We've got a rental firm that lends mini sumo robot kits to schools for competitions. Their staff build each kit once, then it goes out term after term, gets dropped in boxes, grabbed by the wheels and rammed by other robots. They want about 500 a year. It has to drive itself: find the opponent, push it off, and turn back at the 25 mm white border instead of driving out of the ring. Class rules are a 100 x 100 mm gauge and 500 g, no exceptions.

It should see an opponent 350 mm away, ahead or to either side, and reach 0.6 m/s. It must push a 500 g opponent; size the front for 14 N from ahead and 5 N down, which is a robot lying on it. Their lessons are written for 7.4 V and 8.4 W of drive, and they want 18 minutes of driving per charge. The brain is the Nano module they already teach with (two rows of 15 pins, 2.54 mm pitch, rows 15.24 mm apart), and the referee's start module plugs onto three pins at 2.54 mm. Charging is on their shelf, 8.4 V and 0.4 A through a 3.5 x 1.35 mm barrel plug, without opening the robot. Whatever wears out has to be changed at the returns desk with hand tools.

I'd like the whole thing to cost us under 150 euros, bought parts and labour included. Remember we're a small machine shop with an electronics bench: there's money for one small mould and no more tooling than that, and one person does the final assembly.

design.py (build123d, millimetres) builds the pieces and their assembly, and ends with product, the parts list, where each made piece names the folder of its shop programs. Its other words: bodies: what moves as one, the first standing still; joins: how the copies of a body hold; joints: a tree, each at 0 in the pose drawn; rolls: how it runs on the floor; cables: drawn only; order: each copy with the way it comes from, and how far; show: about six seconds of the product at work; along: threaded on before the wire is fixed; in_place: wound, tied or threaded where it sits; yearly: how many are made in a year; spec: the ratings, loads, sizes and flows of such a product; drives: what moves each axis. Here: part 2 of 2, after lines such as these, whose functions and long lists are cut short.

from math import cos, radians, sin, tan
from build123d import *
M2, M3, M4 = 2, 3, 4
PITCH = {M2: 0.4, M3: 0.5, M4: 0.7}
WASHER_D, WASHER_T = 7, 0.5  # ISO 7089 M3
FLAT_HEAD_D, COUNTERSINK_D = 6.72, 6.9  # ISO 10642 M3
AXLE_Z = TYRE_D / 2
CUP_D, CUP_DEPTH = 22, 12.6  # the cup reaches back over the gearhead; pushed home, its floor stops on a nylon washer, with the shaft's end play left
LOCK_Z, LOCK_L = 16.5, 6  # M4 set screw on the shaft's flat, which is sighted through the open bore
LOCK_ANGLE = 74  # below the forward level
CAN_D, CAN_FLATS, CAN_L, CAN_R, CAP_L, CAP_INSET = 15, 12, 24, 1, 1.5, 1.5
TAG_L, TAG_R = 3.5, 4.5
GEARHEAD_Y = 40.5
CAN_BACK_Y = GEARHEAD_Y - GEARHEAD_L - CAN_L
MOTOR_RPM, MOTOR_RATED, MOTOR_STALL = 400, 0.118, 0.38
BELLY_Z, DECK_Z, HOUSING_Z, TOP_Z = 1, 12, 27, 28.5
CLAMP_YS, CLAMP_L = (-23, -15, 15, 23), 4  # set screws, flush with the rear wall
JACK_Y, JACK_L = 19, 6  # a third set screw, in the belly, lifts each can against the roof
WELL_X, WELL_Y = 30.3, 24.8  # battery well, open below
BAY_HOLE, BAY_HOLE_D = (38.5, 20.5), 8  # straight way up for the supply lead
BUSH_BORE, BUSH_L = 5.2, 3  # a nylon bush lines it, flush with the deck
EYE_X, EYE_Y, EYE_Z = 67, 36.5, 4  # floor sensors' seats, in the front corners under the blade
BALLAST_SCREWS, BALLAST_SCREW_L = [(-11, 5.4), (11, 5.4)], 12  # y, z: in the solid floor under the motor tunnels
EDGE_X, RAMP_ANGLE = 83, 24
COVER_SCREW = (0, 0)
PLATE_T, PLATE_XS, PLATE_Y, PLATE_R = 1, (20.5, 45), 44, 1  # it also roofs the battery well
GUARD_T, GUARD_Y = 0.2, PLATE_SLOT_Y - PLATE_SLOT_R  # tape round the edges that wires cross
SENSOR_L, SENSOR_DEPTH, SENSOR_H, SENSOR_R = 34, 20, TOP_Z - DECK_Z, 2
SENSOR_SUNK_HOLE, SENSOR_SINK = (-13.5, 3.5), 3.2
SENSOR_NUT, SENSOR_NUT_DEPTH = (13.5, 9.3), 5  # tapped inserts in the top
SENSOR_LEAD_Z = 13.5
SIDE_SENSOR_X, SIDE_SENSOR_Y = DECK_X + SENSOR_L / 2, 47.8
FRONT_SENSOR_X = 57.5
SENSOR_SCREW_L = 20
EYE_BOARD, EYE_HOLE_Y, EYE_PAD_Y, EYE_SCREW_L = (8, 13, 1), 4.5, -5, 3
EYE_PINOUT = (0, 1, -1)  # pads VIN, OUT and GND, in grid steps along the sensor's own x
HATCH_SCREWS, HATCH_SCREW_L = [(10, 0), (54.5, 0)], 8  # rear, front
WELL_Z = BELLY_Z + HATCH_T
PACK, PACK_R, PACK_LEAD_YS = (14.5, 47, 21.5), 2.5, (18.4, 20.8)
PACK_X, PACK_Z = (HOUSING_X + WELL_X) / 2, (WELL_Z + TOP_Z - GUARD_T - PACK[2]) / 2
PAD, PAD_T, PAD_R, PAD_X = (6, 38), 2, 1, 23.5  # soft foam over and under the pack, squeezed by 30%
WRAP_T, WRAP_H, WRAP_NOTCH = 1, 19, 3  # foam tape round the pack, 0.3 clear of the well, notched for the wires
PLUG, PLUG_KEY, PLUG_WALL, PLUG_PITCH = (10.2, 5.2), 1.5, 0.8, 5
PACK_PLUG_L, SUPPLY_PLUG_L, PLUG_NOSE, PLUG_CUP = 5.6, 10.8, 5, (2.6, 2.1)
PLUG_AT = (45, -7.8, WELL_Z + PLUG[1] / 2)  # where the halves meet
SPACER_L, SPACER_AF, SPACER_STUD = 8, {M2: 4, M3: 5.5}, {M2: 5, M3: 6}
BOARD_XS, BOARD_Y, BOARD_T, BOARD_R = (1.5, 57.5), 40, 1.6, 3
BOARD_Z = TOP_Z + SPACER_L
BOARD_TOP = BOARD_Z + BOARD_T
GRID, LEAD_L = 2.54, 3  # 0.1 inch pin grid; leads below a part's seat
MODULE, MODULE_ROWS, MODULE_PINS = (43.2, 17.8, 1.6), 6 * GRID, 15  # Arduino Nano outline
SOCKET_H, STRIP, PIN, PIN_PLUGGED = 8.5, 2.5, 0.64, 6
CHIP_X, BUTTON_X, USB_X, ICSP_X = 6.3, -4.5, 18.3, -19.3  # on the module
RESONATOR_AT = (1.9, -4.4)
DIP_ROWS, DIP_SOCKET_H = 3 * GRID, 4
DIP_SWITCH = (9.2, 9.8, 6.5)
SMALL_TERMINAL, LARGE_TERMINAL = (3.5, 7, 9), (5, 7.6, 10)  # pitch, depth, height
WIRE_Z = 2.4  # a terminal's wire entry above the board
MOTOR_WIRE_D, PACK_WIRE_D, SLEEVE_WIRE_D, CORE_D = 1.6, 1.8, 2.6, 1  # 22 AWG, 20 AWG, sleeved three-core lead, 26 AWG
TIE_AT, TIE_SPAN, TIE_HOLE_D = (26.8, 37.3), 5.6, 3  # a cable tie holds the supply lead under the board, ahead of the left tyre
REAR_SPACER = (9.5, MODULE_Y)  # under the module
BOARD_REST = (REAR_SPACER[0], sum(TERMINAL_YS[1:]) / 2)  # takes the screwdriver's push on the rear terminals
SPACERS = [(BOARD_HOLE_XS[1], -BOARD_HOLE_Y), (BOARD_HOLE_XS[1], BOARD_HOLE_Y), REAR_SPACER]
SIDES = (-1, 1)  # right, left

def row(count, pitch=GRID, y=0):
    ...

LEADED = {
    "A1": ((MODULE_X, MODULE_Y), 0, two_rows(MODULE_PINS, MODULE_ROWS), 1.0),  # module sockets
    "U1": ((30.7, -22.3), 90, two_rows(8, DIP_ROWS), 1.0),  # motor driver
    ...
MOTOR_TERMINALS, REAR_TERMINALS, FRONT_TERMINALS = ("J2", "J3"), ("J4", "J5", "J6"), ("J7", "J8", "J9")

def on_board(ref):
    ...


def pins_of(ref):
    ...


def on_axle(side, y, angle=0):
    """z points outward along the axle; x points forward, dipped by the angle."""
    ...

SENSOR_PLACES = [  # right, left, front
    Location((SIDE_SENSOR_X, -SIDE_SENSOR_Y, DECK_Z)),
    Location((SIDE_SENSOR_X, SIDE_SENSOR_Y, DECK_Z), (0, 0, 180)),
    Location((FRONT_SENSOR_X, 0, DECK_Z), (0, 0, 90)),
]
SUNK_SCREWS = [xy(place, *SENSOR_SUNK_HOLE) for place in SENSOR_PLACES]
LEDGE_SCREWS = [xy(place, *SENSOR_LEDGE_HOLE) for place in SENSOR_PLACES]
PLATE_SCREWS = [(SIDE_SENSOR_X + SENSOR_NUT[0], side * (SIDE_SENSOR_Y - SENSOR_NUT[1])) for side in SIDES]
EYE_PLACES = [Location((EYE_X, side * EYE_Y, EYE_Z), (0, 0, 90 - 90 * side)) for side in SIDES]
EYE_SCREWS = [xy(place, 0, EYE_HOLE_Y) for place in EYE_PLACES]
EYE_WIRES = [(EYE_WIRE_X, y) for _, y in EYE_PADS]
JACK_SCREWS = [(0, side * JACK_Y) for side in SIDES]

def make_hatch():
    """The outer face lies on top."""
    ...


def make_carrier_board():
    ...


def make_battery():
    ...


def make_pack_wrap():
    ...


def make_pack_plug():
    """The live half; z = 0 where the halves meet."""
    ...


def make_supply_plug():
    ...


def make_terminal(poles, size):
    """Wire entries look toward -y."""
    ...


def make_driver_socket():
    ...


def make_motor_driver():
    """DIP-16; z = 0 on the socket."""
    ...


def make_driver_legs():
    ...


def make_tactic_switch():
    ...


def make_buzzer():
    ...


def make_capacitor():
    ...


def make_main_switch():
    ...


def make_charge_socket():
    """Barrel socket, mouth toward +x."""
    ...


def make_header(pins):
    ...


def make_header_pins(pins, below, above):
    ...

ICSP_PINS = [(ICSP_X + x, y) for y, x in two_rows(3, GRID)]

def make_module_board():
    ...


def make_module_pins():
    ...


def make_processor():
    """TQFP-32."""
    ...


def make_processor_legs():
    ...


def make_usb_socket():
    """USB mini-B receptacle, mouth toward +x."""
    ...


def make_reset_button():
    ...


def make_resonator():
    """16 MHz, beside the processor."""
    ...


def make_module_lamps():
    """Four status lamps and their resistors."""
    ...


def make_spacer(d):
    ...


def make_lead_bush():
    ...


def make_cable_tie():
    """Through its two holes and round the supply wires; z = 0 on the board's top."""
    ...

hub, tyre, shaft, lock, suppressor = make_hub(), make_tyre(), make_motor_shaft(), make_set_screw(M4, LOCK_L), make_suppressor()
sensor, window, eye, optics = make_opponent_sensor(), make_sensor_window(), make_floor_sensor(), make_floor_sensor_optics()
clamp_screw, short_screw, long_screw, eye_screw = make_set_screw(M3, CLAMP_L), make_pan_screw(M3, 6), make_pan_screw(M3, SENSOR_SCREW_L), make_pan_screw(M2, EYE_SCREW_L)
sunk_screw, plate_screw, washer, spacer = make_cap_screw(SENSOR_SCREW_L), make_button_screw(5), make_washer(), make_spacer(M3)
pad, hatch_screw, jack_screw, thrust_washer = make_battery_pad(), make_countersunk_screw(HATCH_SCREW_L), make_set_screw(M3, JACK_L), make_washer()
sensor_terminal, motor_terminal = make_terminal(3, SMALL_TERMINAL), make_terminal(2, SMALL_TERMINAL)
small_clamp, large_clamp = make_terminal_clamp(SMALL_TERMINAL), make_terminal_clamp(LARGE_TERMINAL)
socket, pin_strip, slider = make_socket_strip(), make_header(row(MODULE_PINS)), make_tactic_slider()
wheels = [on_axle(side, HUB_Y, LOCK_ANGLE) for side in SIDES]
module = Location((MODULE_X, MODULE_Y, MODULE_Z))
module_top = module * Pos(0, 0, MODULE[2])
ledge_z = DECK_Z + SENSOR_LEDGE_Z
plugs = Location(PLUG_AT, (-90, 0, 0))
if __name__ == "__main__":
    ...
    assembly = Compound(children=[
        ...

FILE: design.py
        *[on_axle(side, GEARHEAD_Y, LOCK_ANGLE) * shaft for side in SIDES],  # Motor shaft
        *[Location((-CAN_FLATS / 2 - CLAMP_L, y, AXLE_Z), (0, -90, 0)) * clamp_screw for y in CLAMP_YS],  # Motor set screw
        *[Location((x, y, AXLE_Z - CAN_D / 2 - JACK_L), (180, 0, 0)) * jack_screw for x, y in JACK_SCREWS],  # Motor jack screw
        *[place * Pos(0, 0, CUP_DEPTH - WASHER_T) * thrust_washer for place in wheels],  # Thrust washer
        Location((*COVER_SCREW, TOP_Z + WASHER_T)) * short_screw,  # Cover screw-1
        Location((*COVER_SCREW, TOP_Z)) * washer,  # Washer-1
        *[place * sensor for place in SENSOR_PLACES],  # Opponent sensor
        *[place * window for place in SENSOR_PLACES],  # Sensor window
        *[Location((x, y, TOP_Z - SENSOR_SINK)) * sunk_screw for x, y in SUNK_SCREWS],  # Sunk sensor screw
        *[Location((x, y, ledge_z + WASHER_T)) * long_screw for x, y in LEDGE_SCREWS],  # Sensor screw
        *[Location((x, y, ledge_z)) * washer for x, y in LEDGE_SCREWS],  # Washer
        *[Location((x, y, TOP_Z + PLATE_T)) * plate_screw for x, y in PLATE_SCREWS],  # Plate screw
        *[place * eye for place in EYE_PLACES],  # Floor sensor
        *[place * optics for place in EYE_PLACES],  # Floor sensor optics
        *[Location((x, y, EYE_Z - EYE_BOARD[2]), (180, 0, 0)) * eye_screw for x, y in EYE_SCREWS],  # Floor sensor screw
        Location((PACK_X, 0, PACK_Z)) * make_battery(),  # Battery-1
        Location((PACK_X, 0, PACK_Z)) * make_pack_wrap(),  # Pack wrap-1
        Location((*BAY_HOLE, DECK_Z)) * make_lead_bush(),  # Lead bush-1
        plugs * make_pack_plug(),  # Pack plug-1
        plugs * make_supply_plug(),  # Supply plug-1
        *[Location((PAD_X, 0, z)) * pad for z in (TOP_Z - GUARD_T - PAD_T, WELL_Z)],  # Battery pad
        Location((0, 0, WELL_Z), (180, 0, 0)) * make_hatch(),  # Hatch-1
        *[Location((x, y, BELLY_Z + (COUNTERSINK_D - FLAT_HEAD_D) / 2), (180, 0, 0)) * hatch_screw for x, y in HATCH_SCREWS],  # Hatch screw
        *[Location((x, y, TOP_Z)) * spacer for x, y in SPACERS],  # Spacer
        Location((*BOARD_REST, TOP_Z)) * make_spacer(M2),  # Board rest-1
        Location((0, 0, BOARD_Z)) * make_carrier_board(),  # Carrier board-1
        *[Location((x, y, BOARD_TOP)) * short_screw for x, y in SPACERS[:2]],  # Board screw
        Location((*REAR_SPACER, BOARD_TOP)) * short_screw,  # Rear board screw-1
        *[on_board(ref) * sensor_terminal for ref in REAR_TERMINALS + FRONT_TERMINALS],  # Sensor terminal
        *[Location((x, y, BOARD_TOP), (0, 0, LEADED[ref][1])) * small_clamp for ref in REAR_TERMINALS + FRONT_TERMINALS for x, y in pins_of(ref)],  # Sensor terminal clamp
        *[on_board(ref) * motor_terminal for ref in MOTOR_TERMINALS],  # Motor terminal
        *[Location((x, y, BOARD_TOP)) * small_clamp for ref in MOTOR_TERMINALS for x, y in pins_of(ref)],  # Motor terminal clamp
        on_board("J1") * make_terminal(2, LARGE_TERMINAL),  # Battery terminal-1
        *[Location((x, y, BOARD_TOP)) * large_clamp for x, y in pins_of("J1")],  # Battery terminal clamp
        *[on_board("A1") * Pos(0, side * MODULE_ROWS / 2) * socket for side in SIDES],  # Socket strip
        on_board("U1") * make_driver_socket(),  # Driver socket-1
        on_board("U1") * Pos(0, 0, DIP_SOCKET_H) * make_motor_driver(),  # Motor driver-1
        on_board("U1") * Pos(0, 0, DIP_SOCKET_H) * make_driver_legs(),  # Driver legs-1
        on_board("SW2") * make_tactic_switch(),  # Tactic switch-1
        *[on_board("SW2") * Pos(x, y, DIP_SWITCH[2] - 1) * slider for x, y in row(3)],  # Tactic slider
        on_board("BZ1") * make_buzzer(),  # Buzzer-1
        on_board("C1") * make_capacitor(),  # Capacitor-1
        on_board("SW1") * make_main_switch(),  # Main switch-1
        on_board("J11") * make_charge_socket(),  # Charge socket-1
        Location((*TIE_AT, BOARD_TOP)) * make_cable_tie(),  # Cable tie-1
        on_board("J10") * make_header(row(3)),  # Start header-1
        on_board("J10") * make_header_pins(row(3), LEAD_L, STRIP + PIN_PLUGGED),  # Start header pins-1
        module * make_module_board(),  # Module board-1
        module * make_module_pins(),  # Module pins-1
        *[module * Pos(0, side * MODULE_ROWS / 2, -STRIP) * pin_strip for side in SIDES],  # Module pin strip
        module_top * Location((CHIP_X, 0, 0), (0, 0, 45)) * make_processor(),  # Processor-1
        module_top * Location((CHIP_X, 0, 0), (0, 0, 45)) * make_processor_legs(),  # Processor legs-1
        module_top * Pos(USB_X, 0) * make_usb_socket(),  # USB socket-1
        module_top * Pos(BUTTON_X, 0) * make_reset_button(),  # Reset button-1
        module_top * Location(RESONATOR_AT, -45) * make_resonator(),  # Resonator-1
        module_top * make_module_lamps(),  # Module lamps-1
        module_top * make_header(ICSP_PINS),  # Programming header-1
        module_top * make_header_pins(ICSP_PINS, LEAD_L, STRIP + PIN_PLUGGED - 0.5),  # Programming pins-1
    ])


# ---------------------------------------------------------------- wiring

def cable(d, colour, *points):
    """A wire through the points, running smoothly from each to the next."""
    spots = [Vector(point) for point in points]
    legs = [(b - a).normalized() for a, b in zip(spots, spots[1:])]
    ways = [legs[0], *((a + b).normalized() for a, b in zip(legs, legs[1:])), legs[-1]]
    return {"d": d, "finish": f"{colour} plastic", "through": [["frame", [round(v, 2) for v in spot], [round(v, 3) for v in way]] for spot, way in zip(spots, ways)]}


ENTRY_Z = BOARD_TOP + WIRE_Z
TAG_Y = CAN_BACK_Y - CAP_L - 1


def curl(x, y, top, radius, outward, drift=0):
    """Half a turn from under the board to above it, bulging along outward and coming from drift further along y."""
    return [(x + outward[0] * radius * sin(radians(a)), y + outward[1] * radius * sin(radians(a)) + drift * (1 - a / 180), top - radius * (1 + cos(radians(a)))) for a in range(0, 181, 45)]


def round_right_edge(pin):
    """From under the board, round its right edge, into a terminal."""
    x, y = pin
    return [*curl(x, 2.7 - BOARD_Y, ENTRY_Z, 3 * MOTOR_WIRE_D, (0, -1)), (x, y - 2, ENTRY_Z), (x, y, ENTRY_Z)]


def motor_wires(side, ref, colours, crossings):
    """Up the duct from the two tags, then across under the board."""
    lower = [(0, side * TAG_Y, AXLE_Z - TAG_R), (3, side * TAG_Y, 12.3), (6.3, side * TAG_Y, 13.8), (9.3, side * 6.5, 19), (9.5, side * 8, 25), (13, side * 7.5, 30.2)]
    upper = [(0, side * TAG_Y, AXLE_Z + TAG_R), (4, side * TAG_Y, 21.5), (8.8, side * 4.5, 25.5), (12.5, side * 4.5, 30)]
    return [cable(MOTOR_WIRE_D, colour, *rise, *crossing, *round_right_edge(pin)) for colour, rise, crossing, pin in zip(colours, (lower, upper)[::-side], crossings, pins_of(ref))]


def sensor_lead(ref, way, y, drift=0):
    """The sleeved lead, round the board's rear edge, and its cores from the sleeve's end into a terminal."""
    end = (BOARD_XS[0] + 2.7, y, ENTRY_Z + 1)
    cores = [cable(CORE_D, colour, end, (end[0] + 2.2, (y + 2 * pin_y) / 3, ENTRY_Z + 0.4), (x - 2.5, pin_y, ENTRY_Z), (x, pin_y, ENTRY_Z)) for colour, (x, pin_y) in zip(("red", "white", "black"), pins_of(ref))]
    return [cable(SLEEVE_WIRE_D, "black", *way, *curl(BOARD_XS[0] + 1.5, y, end[2], 4.2, (-1, 0), drift), end), *cores]


def floor_wires(side, ref):
    """From the pads back along the groove, up through the front wall, and round the board's front edge. The two sensors lie half a turn apart: signal is the front pad on the left, the rear pad on the right."""
    wires, (x0, y0), low = [], EYE_WIRES[SIDES.index(side)], EYE_Z + CORE_D / 2
    for k, own_pad, colour, (x, y) in zip((-1, 0, 1), EYE_PINOUT, ("red", "blue", "black"), pins_of(ref)):
        pad = side * own_pad
        lane = {-1: 0, 0: -1, 1: 1}[pad]  # the rear pad's wire runs in the middle, and the others pass beside it
        start, bore_x, bore_y, rise = EYE_X + pad * GRID, x0 + (0.45 if lane else -0.75), y0 + 0.85 * lane, 3.4 if lane else 4.6
        groove = [(start, y0, low), (start - 3, y0 + 1.1 * lane, low + 0.2), (x0 + 5.2, y0 + 1.1 * lane, low + 0.3)]
        bend = [(bore_x + rise * (1 - sin(radians(a))), bore_y + lane * (90 - a) / 300, low + 0.3 + rise * (1 - cos(radians(a)))) for a in (30, 60, 90)]
        bore = [(bore_x, bore_y, z) for z in (DECK_Z, TOP_Z - 3, TOP_Z - 0.3)]
        if side > 0:
            along = [(x0 + 1.2 * lane, y0 - 4 + lane, 32.7 + lane), (x0 + 1.2 * k, y + 8, 32.7 + lane)]
        else:
            along = [(x0 + 1.2, bore_y + (y - bore_y) * 0.35, 31.5)]
        turn = curl(BOARD_XS[1] - 1.5, y, ENTRY_Z + 0.8, 4, (1, 0), 2 * side)[1:]
        wires.append(cable(CORE_D, colour, *groove, *bend, *bore, *along, *turn, (x + 2.5, y, ENTRY_Z), (x, y, ENTRY_Z)))
    return wires


def pack_wire(colour, pole):
    """From the pack's left end along the bay and back into its plug: long enough for the pack to leave its well while plugged in."""
    x, z, end = PLUG_AT[0] + pole * PLUG_PITCH / 2, PLUG_AT[2], PLUG_AT[1] - PACK_PLUG_L - PLUG_CUP[1]
    start, y, top = PACK_X + PACK[0] / 2, PACK_LEAD_YS[pole > 0], PACK_Z + PACK_R
    lane, level, reach = WELL_X + 1.3, z - 1.1 * pole, 3.6 * PACK_WIRE_D + 0.6 * pole
    leave = [(start + reach * sin(radians(a)), y - reach * (1 - cos(radians(a))), top + (level - top) * a / 120) for a in range(0, 121, 30)]
    turn = [(lane + (x - lane) * (1 - cos(radians(a))) / 2, end - (x - lane) / 2 * sin(radians(a)), level + (z - level) * (a / 180) ** 2) for a in range(0, 181, 20)]
    return cable(PACK_WIRE_D, colour, *leave, (lane + 0.6, 1, level), (lane, end + 4, level), *turn)


def supply_wire(colour, pole):
    """From the plug, which swings down out of the bay on it, up through the deck and the sensor plate, through the tie, and in a stiff loop above the tyre's reach into its terminal."""
    x, z, start = PLUG_AT[0] + pole * PLUG_PITCH / 2, PLUG_AT[2], PLUG_AT[1] + SUPPLY_PLUG_L + PLUG_CUP[1]
    up_x, up_y, radius = BAY_HOLE[0] + pole, BAY_HOLE[1] + 0.4 * (1 + pole), 3.2 * PACK_WIRE_D
    tie_x, tie_z, (end_x, end_y) = TIE_AT[0] + pole * PACK_WIRE_D / 2, BOARD_Z - PACK_WIRE_D / 2, pins_of("J1")[pole > 0]
    bay = [(x, start, z), (x, start + 1, z), *((up_x + (x - up_x) * (1 - a / 90) ** 2 * 0.3, up_y - radius * (1 - sin(radians(a))), z + radius * (1 - cos(radians(a)))) for a in (0, 30, 60, 90))]
    top = [(up_x - 5 * (1 - cos(radians(a))), up_y + 5 * (1 - cos(radians(a))), 25.5 + 7 * sin(radians(a))) for a in (0, 25, 50, 75)]
    over = [(up_x, up_y, 19), *top, (tie_x + 3.6, 27.4 + 0.5 * pole, 32.7), (tie_x + 1.1, 30.8 + 0.3 * pole, 33.4), (tie_x, TIE_AT[1] - 1.5, tie_z - 0.1)]
    loop = [(tie_x + (end_x - tie_x) * (1 - cos(radians(a))) / 2, BOARD_Y - 0.3 + (6.9 + 1.2 * pole) * sin(radians(a)), tie_z + (ENTRY_Z - tie_z) * (1 - cos(radians(a))) / 2) for a in range(0, 181, 20)]
    return cable(PACK_WIRE_D, colour, *bay, *over, *loop, (end_x, end_y + 3, ENTRY_Z), (end_x, end_y, ENTRY_Z))


LEAD_Z = DECK_Z + SENSOR_LEAD_Z
SIDE_BACK_Y, FRONT_BACK_X = SIDE_SENSOR_Y - SENSOR_DEPTH, FRONT_SENSOR_X - SENSOR_DEPTH

# Rail VM: 7.4 V (8.4 V charged) from the pack (400 mAh, 25C: 10 A; its own circuit balances the cells and cuts off overcharge, deep discharge, heat and shorts)
# through the keyed XT30 pair, 20 AWG, J1, the resettable fuse F1 (3 A lasting, for the wiring) and the main switch SW1 (6 A lasting), which is the stop and cuts both drives.
# Switched off, SW1 joins the pack to the charge socket J11 (8.4 V, 0.4 A, centre plus): the pack is charged in place, and the robot can't drive meanwhile.
# Rail 5 V: 0.12 A from the board's low-dropout regulator U2 (0.25 A), for the module (at its 5 V pin; VIN stays open), the driver's logic and the five sensors.
# It needs 5.5 V on VM, and both motors starting on a pack run down to 7 V leave 5.9 V. A diode ahead of it keeps USB power from the motors.
# Right motor: driver U1 bridge 1 (2.5 A lasting, 3.5 A peak), fuse F2, J2, red and black 22 AWG. Left motor: bridge 2, F3, J3, the same.
# The program pulses the motors to a mean of 6 V at most, and of about 5.2 V for the charge at 0.6 m/s. Each takes 0.6 A when its tyre slips, 1.1 A at rated torque and 3.2 A at peak torque.
# Each bridge has a shunt, and the comparator U3 chops it at 3.2 A, whatever the charge and the program, also in reversing: the pack gives 6.4 A at most, for an instant.
# The program reads the shunts on A4 and A5 and lets go of a jammed wheel after 0.2 s; if it doesn't, that motor's resettable fuse (holds 1.1 A, opens at 2.2 A) cuts it off.
# Left, front and right opponent sensor: J4, J5, J6 to D2, D3, D4, sleeved three-core leads. Left and right floor sensor: J7, J9 to A2, A0, three 26 AWG wires each.
# The floor sensors see the 25 mm border before either corner of the blade can leave the ring; the program searches at 0.5 m/s, and holds the charge to 0.6 m/s.
# No sensor sees the border behind the robot, so the program backs only over ground that it has just crossed.
# J8 is a spare input on A1; J10 takes the referee's start module on A3. There are no brakes or encoders, and no cable crosses a joint.
cables = [
    *motor_wires(-1, "J2", ("red", "black"), ([(17.5, -13, 31), (18.6, -29, 30.9)], [(18.5, -8, 30.8), (22, -28, 30.9)])),
    *motor_wires(1, "J3", ("black", "red"), ([(18, 0.5, 30.8), (23.5, -9, 30.8), (27.5, -21, 30.7), (36.5, -30, 30.7)], [(18.5, 4, 30.8), (24, -2, 30.8), (32, -8.5, 30.7), (39.5, -17, 30.7), (41.7, -29, 30.9)])),
    *(wire(colour, pole) for wire in (pack_wire, supply_wire) for colour, pole in (("red", -1), ("black", 1))),
    *sensor_lead("J4", [(SIDE_SENSOR_X, SIDE_BACK_Y, LEAD_Z), (34.4, 24.5, 25.9), (33.2, 19, 28.8), (29, 14.5, 32.3), (19, 8.5, 33), (9, 3.5, 33.3)], 2),
    *sensor_lead("J5", [(FRONT_BACK_X, 0, LEAD_Z), (35.3, 0, 25.9), (31, 0, 29.3), (28, 0, 32.1), (23, -0.3, 33.7), (12, -2.5, 33.3)], -12.5, 8),
    *sensor_lead("J6", [(SIDE_SENSOR_X, -SIDE_BACK_Y, LEAD_Z), (34.4, -24.5, 26), (32, -19.6, 29.8), (26, -19, 33.3), (15, -23.5, 33.3)], -26.3, 1),
    *floor_wires(1, "J7"),
    *floor_wires(-1, "J9"),
]


# ---------------------------------------------------------------- product

def copies(name, count):
    return [f"{name}-{i + 1}" for i in range(count)]


def unit(bought, **parts):
    """The parts of one bought unit: finish and grams of each."""
    return {name.replace("_", " "): {"bought": bought, "finish": finish, "grams": grams} for name, (finish, grams) in parts.items()}


def motor_parts(n):
    return [f"{name}-{n}" for name in ("Motor can", "Motor end cap", "Gearhead", "Motor shaft")] + [f"{name}-{2 * n - k}" for name in ("Motor tag", "Gearhead sleeve") for k in (1, 0)]


def thread(male, d, start, end):
    return {"male": male, "d": d, "pitch": PITCH[d], "from": list(start), "to": list(end)}


def spacer_threads(d):
    return [thread(True, d, (0, 0, 0), (0, 0, -SPACER_STUD[d])), thread(False, d, (0, 0, SPACER_L), (0, 0, SPACER_L - SPACER_STUD[d]))]


UP, DOWN, BACK = [0, 0, 1], [0, 0, -1], [-1, 0, 0]
RAMP_UP = [round(sin(radians(RAMP_ANGLE)), 4), 0, round(cos(radians(RAMP_ANGLE)), 4)]
MODULE_PARTS = ["Module board-1", "Module pins-1", *copies("Module pin strip", 2), "Processor-1", "Processor legs-1", "USB socket-1", "Reset button-1", "Resonator-1", "Module lamps-1", "Programming header-1", "Programming pins-1"]
TERMINAL_UNITS = [
    *[[f"Sensor terminal-{i + 1}", *copies("Sensor terminal clamp", 18)[3 * i:3 * i + 3]] for i in range(6)],
    *[[f"Motor terminal-{i + 1}", *copies("Motor terminal clamp", 4)[2 * i:2 * i + 2]] for i in range(2)],
    ["Battery terminal-1", *copies("Battery terminal clamp", 2)],
]
SOLDERED = [*copies("Socket strip", 2), "Driver socket-1", "Tactic switch-1", "Buzzer-1", "Capacitor-1", "Main switch-1", "Charge socket-1", "Start header pins-1", *(clamp for parts in TERMINAL_UNITS for clamp in parts[1:])]

pieces = {
    "Body": {"folder": "body", "material": "aluminium 6061-T6", "finish": "#1f2026 paint"},
    "Motor cover": {"folder": "motor_cover", "material": "aluminium 5052-H32", "finish": "#1f2026 paint"},
    "Hatch": {"folder": "hatch", "material": "aluminium 5052-H32", "finish": "#1f2026 paint"},
    "Sensor plate": {"folder": "sensor_plate", "material": "stainless steel 304", "finish": "stainless steel"},
    "Blade": {"folder": "blade", "material": "stainless spring steel 301", "finish": "stainless steel"},
    "Ballast": {"folder": "ballast", "material": "stainless steel 304", "finish": "stainless steel"},
    "Hub": {"folder": "hub", "material": "aluminium 6061-T6", "finish": "aluminium"},
    "Tyre": {"folder": "tyre", "material": "silicone", "finish": "#ff7a1c rubber"},
    "Carrier board": {"folder": "carrier_board", "material": "FR4", "finish": "#d0261c plastic"},
    "Battery pad": {"folder": "battery_pad", "material": "foam", "finish": "dark grey foam"},
    "Edge guard": {"bought": "cloth harness tape 0.2 x 19", "material": "fabric", "finish": "black fabric", "grams": 0.2},
    "Blade tape": {"bought": "double-sided acrylic tape 0.2 x 16", "finish": "white plastic", "grams": 0.3},
    **unit("DC gear motor 6 V 400 rpm 4.2 W, 48:1, can 15 x 12, 3 mm D-shaft", Motor_can=("zinc steel", 13), Motor_end_cap=("black plastic", 0.8), Motor_tag=("brass", 0.015),
           Gearhead=("brass", 4.6), Gearhead_sleeve=("bronze", 0.2), Motor_shaft=("steel", 2.1)),
    **unit("infrared opponent sensor 5 V 15 mA, 400 mm, with lead", Opponent_sensor=("#202127 plastic", 8.5), Sensor_window=("#272a86 plastic", 0.2)),
    **unit("reflective floor sensor board QRE1113 5 V 17 mA", Floor_sensor=("red plastic", 0.3), Floor_sensor_optics=("black plastic", 0.05)),
    "Suppressor": {"bought": "ceramic disc capacitor 100 nF 50 V", "finish": "#c8862c plastic", "grams": 0.05},
    "Battery": {"bought": "LiPo pack 2S 7.4 V 400 mAh 25C, protected and balanced by its own circuit with thermistor, in a shrink sleeve", "finish": "black plastic", "grams": 28},
    "Pack wrap": {"bought": f"self-adhesive foam tape {WRAP_T} x {WRAP_H}", "material": "foam", "finish": "black foam", "grams": 0.2},
    "Pack plug": {"bought": "XT30 connector, female, 15 A", "finish": "yellow plastic", "grams": 0.9},
    "Supply plug": {"bought": "XT30 connector, male, 15 A", "finish": "yellow plastic", "grams": 0.9},
    **unit("screw terminal 3 poles, pitch 3.5, 10 A", Sensor_terminal=("#4cc040 plastic", 0.5), Sensor_terminal_clamp=("nickel", 0.35)),
    **unit("screw terminal 2 poles, pitch 3.5, 10 A", Motor_terminal=("#93dba6 plastic", 0.35), Motor_terminal_clamp=("nickel", 0.35)),
    **unit("screw terminal 2 poles, pitch 5, 16 A", Battery_terminal=("#7fd39a plastic", 0.6), Battery_terminal_clamp=("nickel", 0.7)),
    "Socket strip": {"bought": "socket strip 1 x 15, pitch 2.54", "finish": "black plastic", "grams": 1.2},
    "Driver socket": {"bought": "DIP-16 socket, turned contacts", "finish": "black plastic", "grams": 0.8},
    **unit("dual H-bridge MX1919 DIP-16, 2 to 9.6 V, 2.5 A, 3.5 A peak", Motor_driver=("#2c2c30 plastic", 0.9), Driver_legs=("tin", 0.2)),
    **unit("DIP switch, 3 ways", Tactic_switch=("#d8283c plastic", 0.7), Tactic_slider=("white plastic", 0.02)),
    "Buzzer": {"bought": "piezo buzzer 5 V 5 mA, 12 x 9.5", "finish": "black plastic", "grams": 1.6},
    "Capacitor": {"bought": "electrolytic capacitor 470 uF 16 V, 8 x 10", "finish": "aluminium", "grams": 0.9},
    "Main switch": {"bought": "slide switch SPDT 6 A, right angle", "finish": "black plastic", "grams": 1.5},
    "Charge socket": {"bought": "DC barrel socket 3.5 x 1.35, 1 A, right angle", "finish": "black plastic", "grams": 0.6},
    "Lead bush": {"bought": f"nylon bush {BAY_HOLE_D} x {BUSH_BORE} x {BUSH_L}", "material": "PA6", "finish": "black plastic", "grams": 0.1},
    "Cable tie": {"bought": "cable tie 2.5 x 100, cut short", "material": "PA6", "finish": "black plastic", "grams": 0.1},
    **unit("pin header 1 x 3, pitch 2.54", Start_header=("black plastic", 0.1), Start_header_pins=("tin", 0.1)),
    **unit("Arduino Nano module, 5 V 25 mA", Module_board=("#2458b8 plastic", 2.9), Module_pins=("tin", 1.1), Module_pin_strip=("black plastic", 0.3), Processor=("#2c2c30 plastic", 0.15),
           Processor_legs=("tin", 0.03), USB_socket=("nickel", 0.7), Reset_button=("nickel", 0.1), Resonator=("nickel", 0.01), Module_lamps=("white plastic", 0.03), Programming_header=("black plastic", 0.15), Programming_pins=("tin", 0.2)),
    "Spacer": {"bought": "hexagon spacer M3 x 8, male-female", "material": "brass", "finish": "brass", "grams": 1.7, "threads": spacer_threads(M3)},
    "Board rest": {"bought": "nylon hexagon spacer M2 x 8, male-female", "material": "PA6", "finish": "black plastic", "grams": 0.1, "threads": spacer_threads(M2)},
    # Against shaking, every screw, set screw and brass spacer goes in with removable thread locker
    "Hub set screw": {"bought": f"ISO4026 M4x{LOCK_L}", "finish": "blackened steel"},
    "Motor set screw": {"bought": f"ISO4026 M3x{CLAMP_L}", "finish": "blackened steel"},
    "Motor jack screw": {"bought": f"ISO4026 M3x{JACK_L}", "finish": "blackened steel"},
    "Cover screw": {"bought": "ISO7045 M3x6"},
    "Board screw": {"bought": "ISO7045 M3x6"},
    "Rear board screw": {"bought": "ISO7045 M3x6", "finish": "blackened steel"},
    "Sensor screw": {"bought": f"ISO7045 M3x{SENSOR_SCREW_L}"},
    "Sunk sensor screw": {"bought": f"ISO4762 M3x{SENSOR_SCREW_L}", "finish": "blackened steel"},
    "Plate screw": {"bought": "ISO7380 M3x5", "finish": "zinc steel"},
    "Floor sensor screw": {"bought": f"ISO7045 M2x{EYE_SCREW_L}"},
    "Hatch screw": {"bought": f"ISO10642 M3x{HATCH_SCREW_L}", "finish": "blackened steel"},
    "Ballast screw": {"bought": f"ISO10642 M3x{BALLAST_SCREW_L}", "finish": "blackened steel"},
    "Washer": {"bought": "ISO7089 M3"},
    "Thrust washer": {"bought": "NYLON M3", "finish": "white plastic"},
}
pieces["Opponent sensor"]["threads"] = [thread(False, M3, (side * SENSOR_NUT[0], SENSOR_NUT[1], SENSOR_H), (side * SENSOR_NUT[0], SENSOR_NUT[1], SENSOR_H - SENSOR_NUT_DEPTH)) for side in SIDES]
WHEELS = [(1, -1, "right wheel"), (2, 1, "left wheel")]

product = {
    "name": "Mini sumo robot",
    "yearly": 500,
    "pieces": pieces,
    "bodies": {"frame": ["Body-1"], **{name: [f"Hub-{n}", f"Tyre-{n}", f"Hub set screw-{n}", f"Motor shaft-{n}", f"Thrust washer-{n}"] for n, _, name in WHEELS}},
    "joins": [
        *[[f"Tyre-{n}", f"Hub-{n}", "overmould"] for n, _, _ in WHEELS],
        ["Blade tape-1", "Body-1", "glue"], ["Blade-1", "Blade tape-1", "glue"], ["Pack wrap-1", "Battery-1", "glue"], ["Lead bush-1", "Body-1", "glue"],
        ["Edge guard-1", "Sensor plate-1", "glue"], ["Battery pad-1", "Edge guard-1", "glue"], ["Battery pad-2", "Hatch-1", "glue"], ["Cable tie-1", "Carrier board-1", "tie"],
        *[[f"Floor sensor optics-{n}", f"Floor sensor-{n}", "solder"] for n in (1, 2)],
        *[[part, "Carrier board-1", "solder"] for part in SOLDERED],
        *[[f"Suppressor-{i // 2 + 1}", tag, "solder"] for i, tag in enumerate(copies("Motor tag", 4))],
        ["Module pins-1", "Module board-1", "solder"], ["Start header pins-1", "Start header-1", "press"],
        *[["Module pins-1", strip, "press"] for strip in copies("Socket strip", 2)],
        ["Driver legs-1", "Driver socket-1", "press"], ["Pack plug-1", "Supply plug-1", "press"],
    ],
    "joints": [{"name": name, "type": "hinge", "on": "frame", "moves": name, "at": [0, side * GEARHEAD_Y, AXLE_Z], "axis": [0, 1, 0]} for _, side, name in WHEELS],
    "drives": [{"joint": name, "by": [f"Motor can-{n}", f"Motor shaft-{n}"], "rated": MOTOR_RATED, "peak": MOTOR_STALL, "speed": 6 * MOTOR_RPM, "brake": False} for n, _, name in WHEELS],
    "rolls": {"along": [1, 0, 0], "wheels": [[name, f"Tyre-{n}"] for n, _, name in WHEELS]},
    "cables": cables,
    "order": [
        {"put": ["Body-1"]},
        *[{"put": [f"Floor sensor-{n}", f"Floor sensor optics-{n}"], "from": DOWN, "travel": 10} for n in (1, 2)],
        {"put": copies("Floor sensor screw", 2), "from": DOWN, "travel": 12},
        *[step for n, side, _ in WHEELS for step in (
            {"group": f"motor {n}", "steps": [{"put": motor_parts(n)}, {"put": [f"Suppressor-{n}"], "from": [0, -side, 0], "travel": 5}]},
            {"put": [f"@motor {n}"], "from": [0, side, 0], "travel": 50})],
        # The jack screws lift the cans against the roof; the rear screws then press their flats against the front wall
        {"put": copies("Motor jack screw", 2), "from": DOWN, "travel": 10},
        {"put": copies("Motor set screw", 4), "from": BACK, "travel": 8},
        {"put": ["Ballast-1"], "from": BACK, "travel": 10},
        {"put": copies("Ballast screw", 2), "from": BACK, "travel": 15},
        {"put": ["Motor cover-1"], "from": UP, "travel": 10},
        {"put": ["Washer-1"], "from": UP, "travel": 5},
        {"put": ["Cover screw-1"], "from": UP, "travel": 10},
        *[step for n, side, name in WHEELS for step in (
            {"put": [f"Thrust washer-{n}"], "from": [0, side, 0], "travel": 10},
            {"group": name, "steps": [{"put": [f"Hub-{n}"]}, {"put": [f"Tyre-{n}"], "from": [0, side, 0], "travel": 25}]},  # the tyre is moulded on the hub, not slid on
            {"put": [f"@{name}"], "from": [0, side, 0], "travel": 25})],
        {"put": copies("Hub set screw", 2), "from": [round(cos(radians(LOCK_ANGLE)), 4), 0, -round(sin(radians(LOCK_ANGLE)), 4)], "travel": 20},
        {"put": ["Lead bush-1"], "from": UP, "travel": 5},
        # The supply plug's two wires go first, straight up the bush in the open deck; the sensor plate's slot later drops over them
        {"put": ["Supply plug-1"], "from": DOWN, "travel": 12},
        *[{"put": [f"Opponent sensor-{n}", f"Sensor window-{n}"], "from": UP, "travel": 20} for n in (1, 2, 3)],
        {"put": copies("Washer", 4)[1:], "from": UP, "travel": 10},
        {"put": copies("Sensor screw", 3) + copies("Sunk sensor screw", 3), "from": UP, "travel": 28},
        {"group": "padded plate", "steps": [{"put": ["Sensor plate-1"]}, {"put": ["Edge guard-1"], "in_place": "wound"}, {"put": ["Battery pad-1"], "from": DOWN, "travel": 5}]},
        {"put": ["@padded plate"], "from": UP, "travel": 10},
        {"put": copies("Plate screw", 2), "from": UP, "travel": 10},
        {"put": [*copies("Spacer", 3), "Board rest-1"], "from": UP, "travel": 10},
        {"group": "carrier", "steps": [
            {"put": ["Carrier board-1"]},
            {"put": [*copies("Socket strip", 2), "Driver socket-1", "Buzzer-1", "Capacitor-1", "Main switch-1", "Charge socket-1"], "from": UP, "travel": 15},
            {"put": ["Tactic switch-1", *copies("Tactic slider", 3)], "from": UP, "travel": 15},
            {"put": ["Start header-1", "Start header pins-1"], "from": UP, "travel": 15},
            *[{"put": parts, "from": UP, "travel": 15} for parts in TERMINAL_UNITS],
            {"put": ["Motor driver-1", "Driver legs-1"], "from": UP, "travel": 15},
        ]},
        {"put": ["@carrier"], "from": UP, "travel": 15},
        {"put": [*copies("Board screw", 2), "Rear board screw-1"], "from": UP, "travel": 20},
        # All terminals are wired and the supply lead is tied while there is no pack in the robot
        {"put": ["Cable tie-1"], "in_place": "tied"},
        {"put": MODULE_PARTS, "from": UP, "travel": 15},
        {"group": "wrapped pack", "steps": [{"put": ["Battery-1"]}, {"put": ["Pack wrap-1"], "in_place": "wound"}]},
        {"put": ["@wrapped pack"], "from": DOWN, "travel": 30},
        # The pack's plug hangs on its long lead; for fingers, both halves swing down clear of the belly
        {"put": ["Pack plug-1"], "path": [[0, -6, 0], [0, 0, -12]]},
        {"group": "padded hatch", "steps": [{"put": ["Hatch-1"]}, {"put": ["Battery pad-2"], "from": UP, "travel": 5}]},
        {"put": ["@padded hatch"], "from": DOWN, "travel": 10},
        {"put": copies("Hatch screw", 2), "from": DOWN, "travel": 12},
        # The blade is slid along the ramp until its whole edge lies on a flat plate, and is then pressed onto the tape
        {"put": ["Blade tape-1"], "from": RAMP_UP, "travel": 30},
        {"put": ["Blade-1"], "from": RAMP_UP, "travel": 30},
    ],
    "show": [
        {"move": {"right wheel": 200, "left wheel": -200}, "seconds": 1.2},
        {"move": {"right wheel": 0, "left wheel": 0}, "seconds": 1.2},
        {"move": {"roll": 300}, "seconds": 2},
        {"move": {"roll": 0}, "seconds": 1.8},
    ],
    "spec": {
        "size": [99.7, 99, 59],
        "grams": 480,
        "volts": 7.4,
        "watts": 8.4,  # the two motors' rating
        "run_hours": 0.3,
        "loads": [{"on": "Blade-1", "newtons": 14, "way": BACK}, {"on": "Blade-1", "newtons": 5, "way": DOWN}],  # both wheels' rated push; an opponent lying on the blade
    },
}
